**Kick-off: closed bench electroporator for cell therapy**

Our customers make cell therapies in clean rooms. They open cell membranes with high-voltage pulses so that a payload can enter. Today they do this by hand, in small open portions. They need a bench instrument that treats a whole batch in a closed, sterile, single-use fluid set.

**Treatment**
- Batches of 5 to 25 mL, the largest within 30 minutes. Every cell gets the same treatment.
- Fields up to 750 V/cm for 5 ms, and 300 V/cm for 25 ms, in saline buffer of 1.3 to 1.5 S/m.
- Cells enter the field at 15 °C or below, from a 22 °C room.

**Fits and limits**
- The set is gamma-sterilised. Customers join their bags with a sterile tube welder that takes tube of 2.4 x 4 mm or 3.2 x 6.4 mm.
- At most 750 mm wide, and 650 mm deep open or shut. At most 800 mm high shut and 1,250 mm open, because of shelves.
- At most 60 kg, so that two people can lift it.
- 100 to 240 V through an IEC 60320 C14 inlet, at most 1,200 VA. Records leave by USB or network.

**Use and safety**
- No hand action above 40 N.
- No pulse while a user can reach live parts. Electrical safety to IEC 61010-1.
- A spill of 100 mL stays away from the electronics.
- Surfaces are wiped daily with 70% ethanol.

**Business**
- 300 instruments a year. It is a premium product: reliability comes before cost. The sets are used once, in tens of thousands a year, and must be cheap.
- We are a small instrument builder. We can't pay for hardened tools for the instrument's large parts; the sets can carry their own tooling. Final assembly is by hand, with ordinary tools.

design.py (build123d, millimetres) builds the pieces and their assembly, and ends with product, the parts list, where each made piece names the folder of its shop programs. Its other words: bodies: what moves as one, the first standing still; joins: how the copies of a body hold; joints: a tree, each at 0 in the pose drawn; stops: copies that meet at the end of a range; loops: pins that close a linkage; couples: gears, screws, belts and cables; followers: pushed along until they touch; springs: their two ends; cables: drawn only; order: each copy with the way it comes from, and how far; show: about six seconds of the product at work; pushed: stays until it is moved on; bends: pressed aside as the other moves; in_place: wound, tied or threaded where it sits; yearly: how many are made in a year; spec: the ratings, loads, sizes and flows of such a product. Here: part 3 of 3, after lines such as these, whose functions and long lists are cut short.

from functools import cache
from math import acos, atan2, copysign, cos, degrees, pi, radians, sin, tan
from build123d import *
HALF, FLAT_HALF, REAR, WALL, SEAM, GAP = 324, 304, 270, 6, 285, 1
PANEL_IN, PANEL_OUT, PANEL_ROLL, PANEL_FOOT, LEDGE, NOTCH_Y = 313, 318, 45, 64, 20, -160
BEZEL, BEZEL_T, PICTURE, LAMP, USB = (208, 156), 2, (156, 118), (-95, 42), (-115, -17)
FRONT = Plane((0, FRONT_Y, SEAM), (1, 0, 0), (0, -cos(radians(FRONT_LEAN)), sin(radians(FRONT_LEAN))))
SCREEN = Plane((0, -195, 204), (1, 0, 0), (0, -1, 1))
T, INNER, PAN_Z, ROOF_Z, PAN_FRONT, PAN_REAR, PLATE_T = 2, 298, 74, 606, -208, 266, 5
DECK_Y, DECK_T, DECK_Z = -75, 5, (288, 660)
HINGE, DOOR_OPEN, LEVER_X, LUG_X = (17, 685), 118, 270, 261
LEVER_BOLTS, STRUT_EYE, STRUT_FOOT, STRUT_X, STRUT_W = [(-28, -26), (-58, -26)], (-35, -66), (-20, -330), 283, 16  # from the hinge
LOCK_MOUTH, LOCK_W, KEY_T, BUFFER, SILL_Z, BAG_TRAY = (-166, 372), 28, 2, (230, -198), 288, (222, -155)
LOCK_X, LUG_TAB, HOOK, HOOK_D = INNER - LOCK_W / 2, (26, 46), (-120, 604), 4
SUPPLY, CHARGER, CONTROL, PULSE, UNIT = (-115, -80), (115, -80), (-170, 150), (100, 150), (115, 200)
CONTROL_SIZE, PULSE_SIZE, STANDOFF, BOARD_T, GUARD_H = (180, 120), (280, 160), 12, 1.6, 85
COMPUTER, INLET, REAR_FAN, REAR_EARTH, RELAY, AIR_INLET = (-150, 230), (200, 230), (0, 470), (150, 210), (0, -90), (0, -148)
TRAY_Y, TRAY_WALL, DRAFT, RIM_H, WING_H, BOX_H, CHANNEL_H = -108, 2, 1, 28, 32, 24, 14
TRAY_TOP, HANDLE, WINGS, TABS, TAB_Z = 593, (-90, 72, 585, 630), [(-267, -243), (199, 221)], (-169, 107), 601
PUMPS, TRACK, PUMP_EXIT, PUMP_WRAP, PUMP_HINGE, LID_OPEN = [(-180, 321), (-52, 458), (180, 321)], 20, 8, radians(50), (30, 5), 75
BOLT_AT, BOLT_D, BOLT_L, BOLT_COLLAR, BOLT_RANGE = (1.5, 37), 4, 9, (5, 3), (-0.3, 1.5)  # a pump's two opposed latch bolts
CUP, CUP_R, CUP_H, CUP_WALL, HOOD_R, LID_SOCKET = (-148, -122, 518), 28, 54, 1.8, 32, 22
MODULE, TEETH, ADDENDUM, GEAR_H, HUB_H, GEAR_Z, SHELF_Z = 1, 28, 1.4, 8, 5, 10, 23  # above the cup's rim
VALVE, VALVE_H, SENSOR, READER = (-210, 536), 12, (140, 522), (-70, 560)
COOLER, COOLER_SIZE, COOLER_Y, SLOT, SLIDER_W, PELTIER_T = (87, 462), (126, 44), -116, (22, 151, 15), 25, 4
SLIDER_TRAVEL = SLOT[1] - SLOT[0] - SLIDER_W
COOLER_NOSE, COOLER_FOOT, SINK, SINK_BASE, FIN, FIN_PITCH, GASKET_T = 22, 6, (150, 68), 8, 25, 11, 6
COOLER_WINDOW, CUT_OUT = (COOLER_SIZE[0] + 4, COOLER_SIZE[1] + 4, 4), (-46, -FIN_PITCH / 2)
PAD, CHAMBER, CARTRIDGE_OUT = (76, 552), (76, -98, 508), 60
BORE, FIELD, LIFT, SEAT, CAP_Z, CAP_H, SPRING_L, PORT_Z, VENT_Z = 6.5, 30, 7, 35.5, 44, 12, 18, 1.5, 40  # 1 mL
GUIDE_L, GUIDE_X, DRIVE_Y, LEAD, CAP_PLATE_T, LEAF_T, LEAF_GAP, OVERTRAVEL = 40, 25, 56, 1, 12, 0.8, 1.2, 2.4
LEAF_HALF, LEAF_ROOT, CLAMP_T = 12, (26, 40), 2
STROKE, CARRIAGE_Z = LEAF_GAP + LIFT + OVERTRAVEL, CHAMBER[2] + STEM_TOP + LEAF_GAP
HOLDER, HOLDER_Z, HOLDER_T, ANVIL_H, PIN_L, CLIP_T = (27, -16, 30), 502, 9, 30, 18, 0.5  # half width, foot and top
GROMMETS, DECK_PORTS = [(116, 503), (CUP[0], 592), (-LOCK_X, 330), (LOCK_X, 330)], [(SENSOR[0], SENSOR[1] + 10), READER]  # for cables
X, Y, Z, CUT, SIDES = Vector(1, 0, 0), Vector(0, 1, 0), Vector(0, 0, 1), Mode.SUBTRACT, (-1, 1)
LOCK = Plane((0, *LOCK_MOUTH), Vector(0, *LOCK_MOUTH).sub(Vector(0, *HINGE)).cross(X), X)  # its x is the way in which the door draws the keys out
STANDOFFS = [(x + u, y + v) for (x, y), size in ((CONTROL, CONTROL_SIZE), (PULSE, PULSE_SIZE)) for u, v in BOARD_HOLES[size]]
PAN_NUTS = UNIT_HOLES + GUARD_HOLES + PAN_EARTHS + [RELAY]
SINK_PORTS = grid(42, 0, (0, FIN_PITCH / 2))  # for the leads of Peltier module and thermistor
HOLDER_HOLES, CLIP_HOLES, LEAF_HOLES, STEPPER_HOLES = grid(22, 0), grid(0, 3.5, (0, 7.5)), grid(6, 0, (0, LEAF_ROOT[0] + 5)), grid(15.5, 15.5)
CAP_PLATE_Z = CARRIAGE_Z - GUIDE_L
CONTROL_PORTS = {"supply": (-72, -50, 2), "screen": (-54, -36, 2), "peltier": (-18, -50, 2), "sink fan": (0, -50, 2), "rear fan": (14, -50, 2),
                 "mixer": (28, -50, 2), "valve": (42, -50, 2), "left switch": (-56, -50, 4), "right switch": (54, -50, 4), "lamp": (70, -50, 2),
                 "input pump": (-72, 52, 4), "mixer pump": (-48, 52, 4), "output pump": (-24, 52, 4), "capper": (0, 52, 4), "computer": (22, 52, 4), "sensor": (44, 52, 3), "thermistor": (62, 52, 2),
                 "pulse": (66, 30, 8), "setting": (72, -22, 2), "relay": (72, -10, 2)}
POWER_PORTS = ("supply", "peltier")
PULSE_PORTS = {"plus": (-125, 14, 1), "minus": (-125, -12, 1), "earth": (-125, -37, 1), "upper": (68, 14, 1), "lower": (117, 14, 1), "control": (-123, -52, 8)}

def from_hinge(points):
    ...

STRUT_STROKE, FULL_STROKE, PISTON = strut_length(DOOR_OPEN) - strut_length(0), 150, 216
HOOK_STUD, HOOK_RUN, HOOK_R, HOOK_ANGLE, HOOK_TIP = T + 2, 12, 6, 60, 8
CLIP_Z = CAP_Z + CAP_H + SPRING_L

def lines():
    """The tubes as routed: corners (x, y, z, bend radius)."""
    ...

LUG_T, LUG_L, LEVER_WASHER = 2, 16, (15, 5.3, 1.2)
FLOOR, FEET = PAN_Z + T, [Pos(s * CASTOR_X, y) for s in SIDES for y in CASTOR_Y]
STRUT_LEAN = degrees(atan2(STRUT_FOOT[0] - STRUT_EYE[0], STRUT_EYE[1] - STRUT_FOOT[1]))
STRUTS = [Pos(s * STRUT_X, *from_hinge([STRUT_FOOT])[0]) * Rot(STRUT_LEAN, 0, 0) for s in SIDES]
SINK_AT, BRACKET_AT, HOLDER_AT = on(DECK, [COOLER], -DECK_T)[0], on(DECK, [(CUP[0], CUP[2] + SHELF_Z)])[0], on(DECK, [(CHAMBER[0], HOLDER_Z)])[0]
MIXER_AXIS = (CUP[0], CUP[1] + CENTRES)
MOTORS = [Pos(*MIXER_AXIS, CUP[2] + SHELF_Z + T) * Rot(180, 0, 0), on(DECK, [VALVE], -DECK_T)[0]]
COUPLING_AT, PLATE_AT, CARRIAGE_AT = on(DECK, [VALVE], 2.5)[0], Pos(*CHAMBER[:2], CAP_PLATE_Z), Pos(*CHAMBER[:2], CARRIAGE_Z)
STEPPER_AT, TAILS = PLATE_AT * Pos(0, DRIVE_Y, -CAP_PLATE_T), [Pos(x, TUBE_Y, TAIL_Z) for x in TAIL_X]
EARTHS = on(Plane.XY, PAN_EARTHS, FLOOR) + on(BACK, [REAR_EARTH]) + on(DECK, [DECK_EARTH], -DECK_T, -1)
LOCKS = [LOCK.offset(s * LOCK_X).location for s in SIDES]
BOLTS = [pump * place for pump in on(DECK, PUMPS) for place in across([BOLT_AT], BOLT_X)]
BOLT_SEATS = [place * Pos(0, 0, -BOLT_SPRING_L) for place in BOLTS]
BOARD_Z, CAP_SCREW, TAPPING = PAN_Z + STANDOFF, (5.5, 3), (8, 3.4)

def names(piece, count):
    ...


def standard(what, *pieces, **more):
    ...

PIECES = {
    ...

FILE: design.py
    **standard("MAGNET 10x3", "Magnet"),
    **standard("INSERT M3x6", "Leaf insert"),
    **standard("ISO2338 3x24 A2", "Stop pin"),
    **standard("DIN6799 5", "Spring clip"),
    **standard("LED 3", "Lamp", finish="#58c4f0 plastic"),
    **standard("FOOT 10x3", "Buffer"),
    **standard(f"STANDOFF M3x{STANDOFF}", "Standoff"),
    **standard("TAPPING 4.2x13", "Front screw", "Recess screw", "Top screw", "Side screw"),
    **standard("TAPPING 4.2x13", "Key screw", finish="blackened steel"),
    **standard("CLINCH M4", "Pan nut", "Rear nut", "Deck nut", "Switch nut", "Hook nut", "Earth nut"),
    **standard("ISO10511 M4", "Rear fan nut"),
    **standard("ISO4032 M4", "Hook lock nut", finish="blackened steel"),
    **standard("ISO4026 M3x6 A2", "Set screw"),  # on the shaft's flat, with thread locker
    **standard("ISO7380 M3x5 A2", "Catch screw"),
    **standard("ISO7380 M3x6 A2", "Board screw", "Port screw", "Bracket screw", "Mixer motor screw"),
    **standard("ISO7380 M3x8 A2", "Leaf screw", "Clip screw", "Cradle screw"),
    **standard("ISO7380 M3x10 A2", "Back screw", "Valve motor screw"),
    **standard("ISO7380 M3x12 A2", "Sink screw"),
    **standard("ISO7380 M4x6 A2", "Guard screw", "Earth screw", "Relay screw", "Rear screw"),
    **standard("ISO7380 M4x8 A2", "Unit screw"),
    **standard("ISO7380 M4x10 A2", "Deck screw", finish="blackened steel"),
    **standard("ISO7380 M4x12 A2", "Plate screw", "Post screw"),
    **standard("ISO7380 M4x35 A2", "Rear fan screw"),
    **standard("ISO7380 M5x12 A2", "Rail screw"),
    **standard("ISO7380 M5x20 A2", "Lever screw"),
    **standard("ISO4762 M3x12 A2", "Stepper screw"),
    **standard("ISO4762 M3x14 A2", "Holder screw"),
    **standard("ISO4762 M3x16 A2", "Block screw"),
    **standard("ISO4762 M3x45 A2", "Sink fan screw"),
    **standard("ISO4762 M4x35 A2", "Switch screw", finish="blackened steel"),
}


def step(copies, way, travel):
    return {"put": [copies] if isinstance(copies, str) else copies, "from": list(way), "travel": travel}


def from_rear(copies, *moves):
    return {"put": copies, "path": [*map(list, moves), [0, 550, 0]]}


def group(name, first, *steps):
    return {"group": name, "steps": [{"put": [first]}, *steps]}


def joined(kind, base, *copies):
    return [[copy, base, kind] for copy in copies]


def joint(name, kind, on_body, moves, place, axis, limits=None, **more):
    return {"name": name, "type": kind, "on": on_body, "moves": moves, "at": list(place), "axis": list(axis), **({"range": list(limits)} if limits else {}), **more}


def pin(board, ports, port, k=0):
    x, y, count = ports[port]
    return Vector(board[0] + x + k * (5 if port in POWER_PORTS else 2.5), board[1] + y, BOARD_Z + BOARD_T)


def cable(points, d=1.6, finish="black rubber", start=Z, end=-Y, body="frame"):
    ways = [start, *((Vector(b) - Vector(a)).normalized() for a, b in zip(points, points[2:])), end]
    return {"d": d, "finish": finish, "through": [[body if k == len(points) - 1 else "frame", list(p), list(way)] for k, (p, way) in enumerate(zip(points, ways))]}


def leads(port, to, end=-Y, via=(), d=1.6):
    """One lead from each pin of a control board connector to a terminal of the part that it serves."""
    count, colours = CONTROL_PORTS[port][2], ("red rubber", "black rubber", "green rubber", "blue rubber")
    spread = lambda p, k: Vector(p) + X * (k - (count - 1) / 2) * (d + 0.4)
    return [cable([(foot := pin(CONTROL, CONTROL_PORTS, port, k)), foot + Z * 60, *(spread(p, k) for p in via), spread(Vector(to) - end * 15, k), spread(to, k)], d, colours[k], end=end) for k in range(count)]


def earth_wire(points, lug, finish, start):
    return cable([*points, (lug * Pos(LUG_L + 10, 0, 4)).position, (lug * Pos(LUG_L, 0, 2)).position], 3, finish, start, -Plane(lug).x_dir)


def from_guard(port):
    """From a terminal of the pulse board to the guard's nearer end."""
    foot = pin(PULSE, PULSE_PORTS, port)
    return [foot, foot + Vector(copysign(8, foot.X - PULSE[0]), 0, 32), Vector(PULSE[0] + copysign(PULSE_SIZE[0] / 2 + 20, foot.X - PULSE[0]), foot.Y - 10, foot.Z + 42)]


def high_voltage(port, points, finish, end, body="frame"):
    return cable([*from_guard(port), *points], 3, finish, end=end, body=body)


BEHIND, SUPPLY_END, CHARGER_END = DECK_Y + DECK_T, Vector(SUPPLY[0], SUPPLY[1] + UNIT[1] / 2, FLOOR + 32), Vector(CHARGER[0], CHARGER[1] + UNIT[1] / 2, FLOOR + 28)
INLET_END, COMPUTER_END = Vector(INLET[0], PAN_REAR - 32, INLET[1]), Vector(COMPUTER[0], PAN_REAR - 100, COMPUTER[1])
RELAY_END, CUT_OUT_END = Vector(RELAY[0], RELAY[1] + 24, FLOOR + 45), (SINK_AT * Pos(*CUT_OUT, -SINK_BASE - 4)).position
sink_port = lambda k, depth: Vector(COOLER[0] + SINK_PORTS[k][0], BEHIND + depth, COOLER[1] + SINK_PORTS[k][1])
screen_point = lambda u, v, depth: SCREEN.from_local_coords((u, v, -depth))
CABLES = [  # they end on the faces of bought units, whose terminals are left out
    *(cable([INLET_END + X * x, INLET_END + Vector(x, -60, 0), (x, 40, 190), SUPPLY_END + Vector(30 + x, 30, 20), SUPPLY_END + X * (30 + x)], 3, colour, -Y)
      for x, colour in ((-8, "brown rubber"), (0, "green and yellow rubber"), (8, "blue rubber"))),
    *(earth_wire([INLET_END - Z * 20, INLET_END + Vector(0, -25, -25), *via], EARTHS[k], "green and yellow rubber", -Y)
      for k, via in ((0, [(80, 30, 175), (42, 10, 110)]), (2, []), (3, [(-20, 20, 420), (-30, -45, 540)]))),
    earth_wire([SUPPLY_END, SUPPLY_END + Vector(10, 18, 40), (-20, -20, 150), (40, -35, 110)], EARTHS[1], "black rubber", Y),  # ties 0 V to the chassis
    earth_wire([*from_guard("earth"), (-45, 25, 150), (42, 0, 110)], EARTHS[0], "green and yellow rubber", Z),  # a flashover returns to the bank by this wire
    *leads("supply", SUPPLY_END - X * 30, d=3),
    cable([SUPPLY_END - X * 45, SUPPLY_END + Vector(-40, 20, 50), RELAY_END + Vector(-30, 20, 45), RELAY_END + Vector(-8, 8, 0)], 3.6, "red rubber", Y, -Z),  # 2.5 mm2 for the charger's 11 A
    cable([RELAY_END + Vector(8, 8, 0), RELAY_END + Vector(30, 20, 45), CHARGER_END + Vector(25, 20, 50), CHARGER_END + X * 30], 3.6, "red rubber"),
    cable([SUPPLY_END - X * 10, SUPPLY_END + Vector(0, 20, 50), CHARGER_END + Vector(30, 20, 60), CHARGER_END + X * 45], 3.6, start=Y),
    *leads("relay", RELAY_END - Y * 8, -Z, [(-60, 20, 190)]),  # the coil is fed through the door switches, and drops with the dump relay
    *leads("setting", CHARGER_END + X * 10, via=[(-70, 45, 175), (120, 45, 175)]),
    *(lead for port, place, (x, z) in zip(("left switch", "right switch"), LOCKS, GROMMETS[2:])
      for lead in leads(port, (place * Pos(-76, 0)).position, LOCK.x_dir, [(x * 0.3, 45, 230), (x * 0.9, -35, z - 20), (x, BEHIND + 10, z), (x, DECK_Y - 1, z)], 1.2)),
    leads("peltier", CUT_OUT_END - X * 5, via=[(-10, 20, 300), CUT_OUT_END + Vector(-5, 45, 0)])[0],  # the Peltier module's plus runs through the cut-out
    cable([CUT_OUT_END + X * 5, CUT_OUT_END + Vector(5, 30, 0), sink_port(0, 45), sink_port(0, 10), sink_port(0, 2), sink_port(0, -2) + X * 22], finish="red rubber", start=Y, end=X),
    leads("peltier", sink_port(0, -2) + X * 20, X, [(40, 20, 300), sink_port(0, 45), sink_port(0, 10), sink_port(0, 2)])[1],
    *leads("thermistor", sink_port(1, -PELTIER_T), via=[(120, 20, 330), sink_port(1, 45)]),
    *leads("sink fan", (COOLER[0], BEHIND + SINK_BASE + FIN + 8, COOLER[1] - 30), Z, [(80, 0, 300)]),
    *leads("rear fan", (REAR_FAN[0], PAN_REAR - 12, REAR_FAN[1] - 60), Z),
    *leads("mixer", (*MIXER_AXIS, CUP[2] + SHELF_Z + T + 40), -Z, [(CUP[0], 0, 400), (GROMMETS[1][0], BEHIND + 20, GROMMETS[1][1]), (GROMMETS[1][0], DECK_Y - 2, GROMMETS[1][1])]),
    *leads("valve", (VALVE[0], BEHIND + 40, VALVE[1])),
    *leads("capper", (CHAMBER[0], CHAMBER[1] + DRIVE_Y + 21, CAP_PLATE_Z - 40), via=[(40, 40, 330)]),
    *leads("sensor", (SENSOR[0], DECK_Y, SENSOR[1] + 10), via=[(150, 30, 330), (SENSOR[0], -10, DECK_PORTS[0][1])]),
    *leads("lamp", screen_point(*LAMP, BEZEL_T + 5), SCREEN.z_dir, [(-95, 0, 170)], 0.8),
    *leads("computer", COMPUTER_END),
    *leads("screen", screen_point(-50, 0, 14), SCREEN.z_dir, [(-150, 20, 170)]),
    *(lead for port, (x, z) in zip(("input pump", "mixer pump", "output pump"), PUMPS) for lead in leads(port, (x, DECK_Y + 44, z), via=[(x * 0.7, 60, 230)])),
    *(cable([COMPUTER_END + X * x, COMPUTER_END + Vector(x, -50, 0), to - end * 40, to], 4, start=-Y, end=end)
      for x, to, end in ((60, screen_point(0, 0, 14), SCREEN.z_dir), (45, screen_point(-25, 0, 14), SCREEN.z_dir), (30, screen_point(*USB, 20), SCREEN.z_dir), (-30, Vector(READER[0], DECK_Y, READER[1]), -Y))),
    *(cable([(a := pin(CONTROL, CONTROL_PORTS, "pulse", k)), a + Z * 40, (b := pin(PULSE, PULSE_PORTS, "control", k)) + Vector(-25, 0, 35), b], 1.2, "grey rubber", end=-Z) for k in range(CONTROL_PORTS["pulse"][2])),
    high_voltage("plus", [(-55, 45, 135), CHARGER_END + Vector(-40, 22, 10), CHARGER_END - X * 40], "red silicone", -Y),
    high_voltage("minus", [(-52, 50, 125), CHARGER_END + Vector(-20, 22, 0), CHARGER_END - X * 20], "black silicone", -Y),
    high_voltage("upper", [(260, 90, 400), (160, -40, CARRIAGE_Z + 8), (CHAMBER[0] + 35, BEHIND + 12, CARRIAGE_Z + 9), (CHAMBER[0] + LEAF_HOLES[1][0] + 2, CHAMBER[1] + LEAF_HOLES[1][1], CARRIAGE_Z + LEAF_T + CLAMP_T + 1)], "red silicone", -X, "carriage"),
    high_voltage("lower", [(240, 60, 400), (118, -5, GROMMETS[0][1] + 4), (GROMMETS[0][0], BEHIND + 12, GROMMETS[0][1]), (GROMMETS[0][0], DECK_Y - 8, GROMMETS[0][1]), (CHAMBER[0] + 26, DECK_Y - HOLDER_T - 7, HOLDER_Z + 11), (CHAMBER[0] + 2, DECK_Y - HOLDER_T - 1, HOLDER_Z + 11)], "black silicone", -X),
]

LINES, REAR_NUTS, DECK_NUTS, SWITCH_NUTS = [f"{name}-1" for name in lines()], names("Rear nut", 6), names("Deck nut", 6), names("Switch nut", 4)
HINGE_AT, PUMP_NAMES, OPENED = (0, *HINGE), ("input", "mixer", "output"), {"door": DOOR_OPEN}
LIDS_OPEN = {**OPENED, **{f"{name} lid": LID_OPEN for name in PUMP_NAMES}}
LATCHES = {k + 1: f"Pump lid-{k // 2 + 1}" for k in range(len(BOLTS))}  # the lid that each bolt holds
STRUT_UP, UP_FRONT = Z.rotate(Axis.X, STRUT_LEAN), FRONT.z_dir


def act(name, joint_name, grip, place, by, curve, hold="Deck-1"):
    return {"act": name, "joint": joint_name, "from": curve[0][0], "to": curve[-1][0], "grip": grip, "at": list(place), "hold": hold, "by": by, "curve": [list(p) for p in curve], "source": "worked"}


DOOR_GRIP, DOOR_BY = (HALF - 7, NOTCH_Y - 5.5, SEAM + 5), [*names("Gas spring", 2), "bought latches of the door switches"]
LID_GRIP = (PUMPS[0][0], DECK_Y - 49, PUMPS[0][1] + 27)
LID_BY = [cause for k in (1, 2) for cause in (f"Latch spring-{k}", [f"Latch bolt-{k}", "Pump lid-1"], [f"Hinge ring-{k}", "Pump-1"])]
TRAY_GRIP, TRAY_BY = (HANDLE[0] + 25, TRAY_Y - RIM_H / 2, HANDLE[3] - 1), [["Handle spring-1", "Tray-1"], ["Lower contact-1", "Lower electrode-1"], ["Chamber clip-1", "Chamber-1"], *names("Magnet", 2)]
ACTS = [
    act("door open", "door", "Right cheek-1", DOOR_GRIP, DOOR_BY, [(0, 0), (1, 20), (3, 4), (45, 2), (DOOR_OPEN, -1)]),
    act("pump lid latch open", "input lid", "Pump lid-1", LID_GRIP, LID_BY, [(0, 24), (0.5, 26), (1.5, 12), (2.5, 3), (3, 3), (4.5, -9), (6.5, -8), (7, 0.5), (LID_OPEN, 0.4)]),
    act("cartridge on", "cartridge", "Tray-1", TRAY_GRIP, TRAY_BY, [(CARTRIDGE_OUT, 0), (9.5, 0), (8, 3), (6, 13), (5, 11), (3, 1), (1, -11), (0, -22)]),
    act("pump lid latch shut", "input lid", "Pump lid-1", LID_GRIP, [*LID_BY, ["Pump lid-1", "Input line-1"]], [(LID_OPEN, 0.2), (10, 0.1), (7, 0.7), (6.5, 14), (4.5, 17), (3, 5), (2.5, 5), (1, -7), (0.5, -10), (0, -3)]),
    act("slide over the cooler", "slider", "Slider-1", (SLOT[1] - SLIDER_W / 2, TRAY_Y - CHANNEL_H - 12, COOLER[1]), [["Slider-1", "Transfer line-1"]], [(0, 0), (1, 2), (SLIDER_TRAVEL, 2)], "Tray-1"),
    act("door shut", "door", "Right cheek-1", DOOR_GRIP, DOOR_BY, [(DOOR_OPEN, 8), (45, 11), (3, 5), (1, 15), (0, 15)]),
    act("cartridge off", "cartridge", "Tray-1", TRAY_GRIP, TRAY_BY, [(0, 27), (1, 21), (3, 11), (5.5, -2), (9.5, 0), (CARTRIDGE_OUT, 0)]),
    act("lift", "bag tray", "Bag tray-1", (BAG_TRAY[0] + 15, BAG_TRAY[1] + 26.5, SEAM + 17), [], [(0, 0.5), (20, 0.5)], "Bay floor-1"),
]
product = {
    "name": "Closed flow-through cell electroporator",
    "yearly": 300,  # instruments; their single-use cartridges are made by the ten thousand
    "pieces": PIECES,
    "bodies": {
        "frame": ["Pan-1"],
        "door": ["Door-1", "Window-1", "Left cheek-1", "Right cheek-1", *names("Door key", 2), *names("Key screw", 4), *names("Buffer", 2), *names("Door lever", 2), *names("Lever screw", 4), *names("Lever washer", 4), *names("Hinge bush", 2), *names("Upper pivot", 2)],
        **{f"strut {part} {k}": [f"{piece}-{k}"] for k in (1, 2) for part, piece in (("rod", "Gas spring rod"), ("tube", "Gas spring"))},
        **{f"{name} lid": [f"Pump lid-{k + 1}", *names("Hinge ring", 6)[2 * k:2 * k + 2]] for k, name in enumerate(PUMP_NAMES)},
        **{f"{name} rotor": [f"Pump rotor-{k + 1}"] for k, name in enumerate(PUMP_NAMES)},
        **{f"latch bolt {k}": [f"Latch bolt-{k}"] for k in LATCHES},
        "mixer drive": ["Motor shaft-1", "Gear-1", "Gear washer-1"],
        "valve drive": ["Motor shaft-2", "Coupling-1", "Set screw-1", "Stop pin-1"],
        "lead screw": ["Lead screw-1"],
        "carriage": ["Carriage-1", "Upper contact-1", "Leaf clamp-1", *names("Leaf insert", 2), *names("Leaf screw", 2)],
        "bag tray": ["Bag tray-1"],
        "cartridge": ["Tray-1", "Tag-1", "Mixer cup-1", "Mixer lid-1", "Shaft seal-1", "Chamber-1", "Chamber cap-1", "Lower electrode-1", "Electrode seal-1", "Electrode spring-1", "Stopcock-1", "Air filter-1", "Cup vent-1",
                      *LINES, *names("Keeper", 2), *names("Tube clip", 2), *names("Reducer", 2), *names("Weld tail", 2)],
        "paddle": ["Paddle-1", "Gear-2", "Gear washer-2"],
        "electrode": ["Upper electrode-1", "Mouth seal-1", "Electrode seal-2", "Spring clip-1"],
        "plug": ["Stopcock plug-1"],
        "slider": ["Slider-1"],
    },

    "joins": [
        *(pair for side in names("Side plate", 2) for pair in joined("weld", side, "Pan-1", "Bay floor-1", "Cross beam-1", "Roof-1")),  # TIG: stitches, and a tight seam along the bay floor
        *joined("weld", "Roof-1", "Cross beam-1", *names("Hinge lug", 2)),
        *joined("press", "Pan-1", *names("Pan nut", len(PAN_NUTS)), *REAR_NUTS[::2]),
        *joined("press", "Bay floor-1", *DECK_NUTS[::2]),
        *joined("press", "Side plate-1", *SWITCH_NUTS[:2], "Hook nut-1"), *joined("press", "Side plate-2", *SWITCH_NUTS[2:]),
        *joined("press", "Roof-1", *REAR_NUTS[1::2], *DECK_NUTS[1::2]),
        ["Earth nut-1", "Rear panel-1", "press"], ["Spill seal-1", "Bay floor-1", "glue"],
        *([f"{a}-{k}", f"{b}-{k}", kind] for k in (1, 2) for a, b, kind in (("Spring post", "Side plate", "weld"), ("Hinge bush", "Door lever", "press"), ("Weld tail", "Reducer", "press"), ("Magnet", "Magnet post", "glue"))),
        *joined("press", "Pan-1", *names("Standoff", len(STANDOFFS))),
        *joined("press", "Heat sink-1", *names("Sleeve", 2)),
        *joined("press", "Deck-1", *names("Deck sleeve", 2)),
        *joined("glue", "Door-1", "Window-1", "Left cheek-1", "Right cheek-1", *names("Buffer", 2)),
        *joined("glue", "Bezel-1", "Screen recess-1", "Touchscreen-1", "Lamp-1"),
        *joined("glue", "Screen recess-1", "USB port-1"),
        ["Thermistor-1", "Cooling block-1", "glue"], ["Thermal cut-out-1", "Heat sink-1", "glue"],  # heat-conducting epoxy
        ["Stop pin-1", "Coupling-1", "press"], *joined("press", "Carriage-1", *names("Leaf insert", 2)),
        *joined("glue", "Tray-1", "Mixer lid-1", "Chamber-1", "Stopcock-1", "Tag-1", *names("Keeper", 2), *names("Tube clip", 2)),
        ["Mixer lid-1", "Mixer cup-1", "weld"], ["Chamber cap-1", "Chamber-1", "weld"],  # ultrasonic
        *joined("press", "Motor shaft-1", "Gear-1", "Gear washer-1"), *joined("press", "Paddle-1", "Gear-2", "Gear washer-2"),
        ["Lower electrode-1", "Chamber-1", "glue"],  # on the dry side of its O-ring
        *joined("glue", "Mixer lid-1", "Input line-1", "Cup vent-1"),  # light-cured adhesive in the sockets
        *joined("glue", "Chamber-1", "Transfer line-1", "Output line-1", "Air line-1"),
        *joined("glue", "Stopcock-1", "Air line-1", "Filter line-1"),
        ["Transfer line-1", "Mixer cup-1", "glue"], ["Air filter-1", "Filter line-1", "press"], ["Reducer-1", "Input line-1", "press"], ["Reducer-2", "Output line-1", "press"],
    ],
    "joints": [
        joint("door", "hinge", "frame", "door", HINGE_AT, -X, (0, DOOR_OPEN), holds_by=["Gas spring-1", "Gas spring rod-1"]),
        *(joint(f"strut swing {k + 1}", "hinge", "frame", f"strut rod {k + 1}", place.position, X) for k, place in enumerate(STRUTS)),
        *(joint(f"strut stroke {k + 1}", "slide", f"strut rod {k + 1}", f"strut tube {k + 1}", place.position, STRUT_UP, (0, STRUT_STROKE)) for k, place in enumerate(STRUTS)),
        *(joint(f"{name} pump", "hinge", "frame", f"{name} rotor", (x, DECK_Y, z), Y) for name, (x, z) in zip(PUMP_NAMES, PUMPS)),
        *(joint(f"{name} lid", "hinge", "frame", f"{name} lid", (x, DECK_Y - PUMP_HINGE[1], z + PUMP_HINGE[0]), -X, (0, LID_OPEN), after=OPENED, holds_by=[f"Latch bolt-{2 * k + 1}", f"Pump lid-{k + 1}"])
          for k, (name, (x, z)) in enumerate(zip(PUMP_NAMES, PUMPS))),
        *(joint(f"latch {k}", "slide", "frame", f"latch bolt {k}", place.position, -Plane(place).z_dir, BOLT_RANGE) for k, place in zip(LATCHES, BOLTS)),
        joint("mixer", "hinge", "frame", "mixer drive", MOTORS[0].position, Z),
        joint("valve", "hinge", "frame", "valve drive", MOTORS[1].position, Y, (0, 90)),
        joint("capper", "hinge", "frame", "lead screw", STEPPER_AT.position, Z, (0, 360 * STROKE / LEAD)),
        joint("carriage", "slide", "frame", "carriage", CARRIAGE_AT.position, -Z, (0, STROKE)),
        joint("bag tray", "slide", "frame", "bag tray", (*BAG_TRAY, SEAM), Z, (0, 20), loose=True, after=OPENED),
        joint("cartridge", "slide", "frame", "cartridge", (PAD[0], TRAY_Y, PAD[1]), -Y, (0, CARTRIDGE_OUT), comes_out=True, after=LIDS_OPEN, holds_by=["Handle spring-1", "Tray-1"]),
        joint("paddle", "hinge", "cartridge", "paddle", CUP, Z),
        joint("electrode", "slide", "cartridge", "electrode", CHAMBER, -Z, (0, LIFT)),
        joint("stopcock", "hinge", "cartridge", "plug", (VALVE[0], TRAY_Y, VALVE[1]), Y),
        joint("slider", "slide", "cartridge", "slider", (SLOT[1], TRAY_Y - CHANNEL_H, COOLER[1]), -X, (0, SLIDER_TRAVEL), after=OPENED, holds_by=["Slider-1", "Transfer line-1"]),
    ],
    "loops": [{"between": [f"strut tube {k + 1}", "door"], "at": [s * STRUT_X, *from_hinge([STRUT_EYE])[0]], "axis": list(X)} for k, s in enumerate(SIDES)],
    "stops": [{"joint": "door", "at": 0, "between": ["Buffer-1", "Bay floor-1"]}, {"joint": "door", "at": DOOR_OPEN, "between": ["Gas spring-1", "Gas spring rod-1"]},
              *({"joint": f"{name} lid", "at": 0, "between": [f"Pump lid-{k + 1}", f"Pump-{k + 1}"]} for k, name in enumerate(PUMP_NAMES)),
              {"joint": "valve", "at": 0, "between": ["Stop pin-1", "Rest post-1"]}, {"joint": "valve", "at": 90, "between": ["Stop pin-1", "Rest post-2"]},
              {"joint": "carriage", "at": 0, "between": ["Carriage-1", "Guide pin-1"]}, {"joint": "carriage", "at": STROKE, "between": ["Carriage-1", "Capping plate-1"]}],
    "couples": [{"follows": "paddle", "drive": "mixer", "ratio": -1, "between": ["Gear-2", "Gear-1"]},
                {"follows": "carriage", "drive": "capper", "ratio": LEAD / 360, "between": ["Carriage-1", "Lead screw-1"]}],
    "followers": [{"joint": "electrode", "between": ["Upper electrode-1", "Upper contact-1"], "toward": -1}, {"joint": "stopcock", "between": ["Stopcock plug-1", "Coupling-1"], "pushed": True},
                  *({"joint": f"latch {k}", "between": [f"Latch bolt-{k}", lid], "toward": -1} for k, lid in LATCHES.items())],
    "springs": [{"copy": "Electrode spring-1", "from": ["cartridge", list(Vector(CHAMBER) + Z * (CAP_Z + CAP_H))], "to": ["electrode", list(Vector(CHAMBER) + Z * CLIP_Z)]},
                *({"copy": f"Latch spring-{k}", "from": ["frame", list(seat.position)], "to": [f"latch bolt {k}", list(place.position)]} for k, seat, place in zip(LATCHES, BOLT_SEATS, BOLTS))],
    "bends": [["Handle spring-1", "Tray-1"], ["Lower contact-1", "Lower electrode-1"], ["Chamber clip-1", "Chamber-1"], ["Upper contact-1", "Upper electrode-1"]],
    "cables": CABLES,
    "order": [
        {"put": ["Pan-1"]}, step(names("Pan nut", len(PAN_NUTS)) + names("Standoff", len(STANDOFFS)), -Z, 20), step(REAR_NUTS[::2], -Y, 10),
        group("floor", "Bay floor-1", step(DECK_NUTS[::2], Y, 10)),
        group("left wall", "Side plate-1", step([*SWITCH_NUTS[:2], "Hook nut-1"], -X, 10)), group("right wall", "Side plate-2", step(SWITCH_NUTS[2:], X, 10)),
        group("roof", "Roof-1", step(REAR_NUTS[1::2], -Y, 10), step(DECK_NUTS[1::2], Y, 10), step("Cross beam-1", -Z, 30), step(names("Hinge lug", 2), Z, 20)),
        step("@left wall", -X, 30), step("@right wall", X, 20), step("@floor", -Y, 200), step("@roof", Z, 100),
        step("Spring post-1", X, 15), step("Spring post-2", -X, 15), step("Spill seal-1", Z, 10),
        step(names("Plinth rail", 2), -Z, 20), from_rear(names("Rail screw", 8), Z * 60),
        *(step([f"Castor-{k}", f"Castor pad-{k}", f"Castor wheel-{k}"], -Z, 20) for k in range(1, 5)),
        group("deck", "Deck-1", step(names("Grommet", len(GROMMETS)) + names("Deck sleeve", 2), -Y, 15),
              step(["Gear motor-2", "Motor shaft-2"], Y, 25), step(names("Valve motor screw", 2), -Y, 15), group("coupling", "Coupling-1", step("Stop pin-1", X, 20)), step("@coupling", -Y, 15), step("Set screw-1", X, 10),
              *(step([f"Pump-{k}", f"Pump lid-{k}", f"Pump rotor-{k}", *(f"{part}-{n}" for part in ("Latch bolt", "Latch spring", "Hinge ring") for n in (2 * k - 1, 2 * k))], -Y, 60) for k in (1, 2, 3)),
              step(["Bubble sensor-1", "Tag reader-1"], -Y, 20), step(names("Back screw", 10), Y, 15),
              step([*names("Peg", 2), *names("Rest post", 2), *names("Magnet post", 2), "Handle spring-1"], -Y, 20), step(names("Catch screw", 2) + names("Magnet", 2), -Y, 10),
              step([*names("Post screw", 6), "Earth lug-4"], Y, 15), step("Earth screw-4", Y, 10),
              step("Heat sink-1", Y, 20), step(names("Sink screw", 4) + names("Sleeve", 2), -Y, 15), step("Peltier module-1", -Y, 15), step("Cooler gasket-1", -Y, 15), step("Thermal cut-out-1", Y, 30),
              group("cooler", "Cooling block-1", step("Thermistor-1", Y, 25)), step("@cooler", -Y, 20), step(names("Block screw", 4), -Y, 20), step("Sink fan-1", Y, 20), step(names("Sink fan screw", 4), Y, 50),
              group("mixer drive", "Motor bracket-1", step(["Gear motor-1", "Motor shaft-1"], Z, 20), step(names("Mixer motor screw", 2), -Z, 10), step("Gear-1", -Z, 15), step("Gear washer-1", -Z, 10)),
              step("@mixer drive", -Y, 20), step(names("Bracket screw", 2), -Y, 10),
              step("Chamber holder-1", -Y, 15), step(names("Holder screw", 2), -Y, 20), step(["Lower contact-1", "Chamber clip-1"], -Y, 15), step([*names("Clip screw", 2), "Cradle screw-1"], -Y, 10),
              group("capper", "Capping plate-1", step(["Capping motor-1", "Lead screw-1"], -Z, 70), step(names("Stepper screw", 4), Z, 15), group("carriage", "Carriage-1", step(names("Leaf insert", 2), Z, 10)),
                    step("@carriage", Z, 50), step(names("Guide pin", 2), Z, 55), step("Upper contact-1", Z, 10), step("Leaf clamp-1", Z, 10), step(names("Leaf screw", 2), Z, 12)),
              step("@capper", Y, 45), step(names("Plate screw", 2), -Y, 15)),
        from_rear([*names("Earth lug", 2), "Power supply-1", "Charger-1", "Charger relay-1"], Z * 45), from_rear([*names("Earth screw", 2), "Relay screw-1", *names("Unit screw", 8)], Z * 65),  # front and deck are still open
        group("console", "Screen recess-1", group("screen", "Bezel-1", step(["Touchscreen-1", "Lamp-1"], -SCREEN.z_dir, 15)), step(["@screen", "USB port-1"], SCREEN.z_dir, 25)),
        group("front", "Front cover-1", step("@console", -UP_FRONT, 60), step(names("Recess screw", 4), -UP_FRONT, 20)),
        step("@front", -Y, 150), from_rear(names("Front screw", 4)[::2], Y * 20, Z * 20), from_rear(names("Front screw", 4)[1::2], Y * 20, Z * -10),
        {"put": ["@deck"], "path": [[0, -10, 0], [0, 0, 6], [0, -45, 0], [0, 0, 60], [0, -220, 0]]}, {"put": names("Deck screw", 6), "path": [[0, -15, 0], [0, 0, 60], [0, -250, 0]]},
        group("hook", "Bag hook-1", step("Hook lock nut-1", -X, 10)), step("@hook", X, 10),
        *(s for k, inward in enumerate((X, -X)) for s in (step(f"Door switch-{k + 1}", inward, 10), step(names("Switch screw", 4)[2 * k:2 * k + 2], inward, 40))),
        *(s for k, out in ((1, -X), (2, X)) for s in (
            group(f"lever {k}", f"Door lever-{k}", step(f"Hinge bush-{k}", -out, 12)), step(f"@lever {k}", Z, 100), *[step(names("Hinge shim", 2), Z, 20)] * (k == 2), step(f"Hinge pin-{k}", out, 25),
            from_rear([f"Gas spring-{k}", f"Gas spring rod-{k}"], Z * -70, out * -15), from_rear([f"Lower pivot-{k}"], out * -30), step(f"Upper pivot-{k}", out, 30))),
        group("mixer", "Mixer lid-1", step("Shaft seal-1", Z, 10), step("Paddle-1", -Z, 25), step("Gear-2", Z, 15), step("Gear washer-2", Z, 10), step("Mixer cup-1", -Z, 60), step("Cup vent-1", Z, 10)),
        group("electrode", "Upper electrode-1", step("Mouth seal-1", -Z, 10), step("Electrode seal-2", Z, 30), step("Chamber cap-1", Z, 40), step("Electrode spring-1", Z, 30), step("Spring clip-1", -X, 12)),
        group("plug", "Lower electrode-1", step("Electrode seal-1", Z, 10)),
        group("chamber", "Chamber-1", step("@plug", -Z, 15), step("@electrode", Z, 15)),
        group("vent", "Filter line-1", step("Air filter-1", Z, 10), step(["Stopcock-1", "Stopcock plug-1"], -Z, 10)),
        group("cartridge", "Tray-1", step(["@mixer", "@chamber", "Tag-1", *names("Keeper", 2)], Y, 70), step(["@vent", "Slider-1", *names("Tube clip", 2)], -Y, 50),
              {"put": LINES[:4], "in_place": "threaded"}, step(names("Reducer", 2), Z, 10), {"put": names("Weld tail", 2), "path": [[0, 0, 10], [0, 15, 0]]}),
        step("@cartridge", -Y, 150), step("Bag tray-1", (0, -1, 1), 60),  # the user fits these two, with door and pump lids open
        group("door", "Door-1", step("Window-1", UP_FRONT, 20), step("Left cheek-1", -X, 20), step("Right cheek-1", X, 20), step(names("Buffer", 2), -Z, 10),
              *(s for k, inward in enumerate((X, -X)) for s in (step(f"Door key-{k + 1}", inward, 10), step(names("Key screw", 4)[2 * k:2 * k + 2], inward, 15)))),
        {"put": ["@door"], "path": [list(LOCK.x_dir * 20), [0, 0, 30], [0, -200, 200]]},
        *(step(names(piece, 4)[2 * k:2 * k + 2], inward, 25) for k, inward in enumerate((X, -X)) for piece in ("Lever washer", "Lever screw")),
        step("Top cover-1", (0, 1, 1), 120), from_rear(names("Top screw", 4), Z * -50),
        step("Left cover-1", -X, 30), step("Right cover-1", X, 30), from_rear(names("Side screw", 8)[:4], X * 16), from_rear(names("Side screw", 8)[4:], X * -16),
        from_rear(["Control board-1", "Pulse board-1"], Z * 60), from_rear(names("Board screw", len(STANDOFFS)), Z * 70), from_rear(["Guard-1"], Z * 90), from_rear(names("Guard screw", 4), Z * 100),
        group("rear", "Rear panel-1", step("Earth nut-1", Y, 10), step(["Computer-1", "Mains inlet-1", "Rear fan-1", "Earth lug-3"], -Y, 20), step("Earth screw-3", -Y, 10),
              step(names("Port screw", 6) + names("Rear fan screw", 4), Y, 40), step(names("Rear fan nut", 4), -Y, 15)),
        step("@rear", Y, 120), step(names("Rear screw", 6), Y, 15),
    ],
    "show": [{"move": {"door": DOOR_OPEN}, "seconds": 1.2}, {"move": {"slider": SLIDER_TRAVEL}, "seconds": 0.5}, {"move": {"slider": 0}, "seconds": 0.5}, {"move": {"door": 0}, "seconds": 1.2},
             {"light": True, "seconds": 0.3}, {"move": {"input pump": 360, "mixer pump": 360, "mixer": 360}, "seconds": 1, "steady": True},
             {"move": {"capper": 360 * STROKE / LEAD, "valve": 90}, "seconds": 0.6}, {"move": {"capper": 0, "valve": 0}, "seconds": 0.5}, {"move": {"output pump": 360}, "seconds": 0.6}],
    "spec": {
        "size": [2 * HALF, 539, 696], "grams": 52000, "volts": 230, "watts": 1200, "rpm": 60, "range_c": [4, 40], "meets": ["water"],
        "wetted": ["Mixer cup-1", "Mixer lid-1", "Paddle-1", "Shaft seal-1", "Chamber-1", "Chamber cap-1", "Lower electrode-1", "Upper electrode-1", "Mouth seal-1", *names("Electrode seal", 2), *LINES[:3], *names("Reducer", 2), *names("Weld tail", 2)],
        "flows": [{"of": "water", "bar": 0.5, "in": list(TAILS[0].position + Z * 58), "out": list(TAILS[1].position + Z * 58), "bore": 1.8},
                  {"of": "air", "bar": 0.2, "in": list(Vector(lines()["Filter line"][-1]) + Z * 13), "out": list(Vector(CHAMBER) + Z * 15), "open": {"valve": 0}, "shut": {"valve": 90}, "bore": 1}],
        "work": [{"drive": "capper", "by": "motor", "out": "electrode", "travel": LIFT, "newtons": 50, "rated": 250}],
        "loads": [{"in": "Chamber-1", "bar": 2}, {"on": "Bag hook-1", "newtons": 3, "way": list(-Z), "at": [HOOK_RUN - INNER, *HOOK]}],
        "acts": ACTS,
    },
}
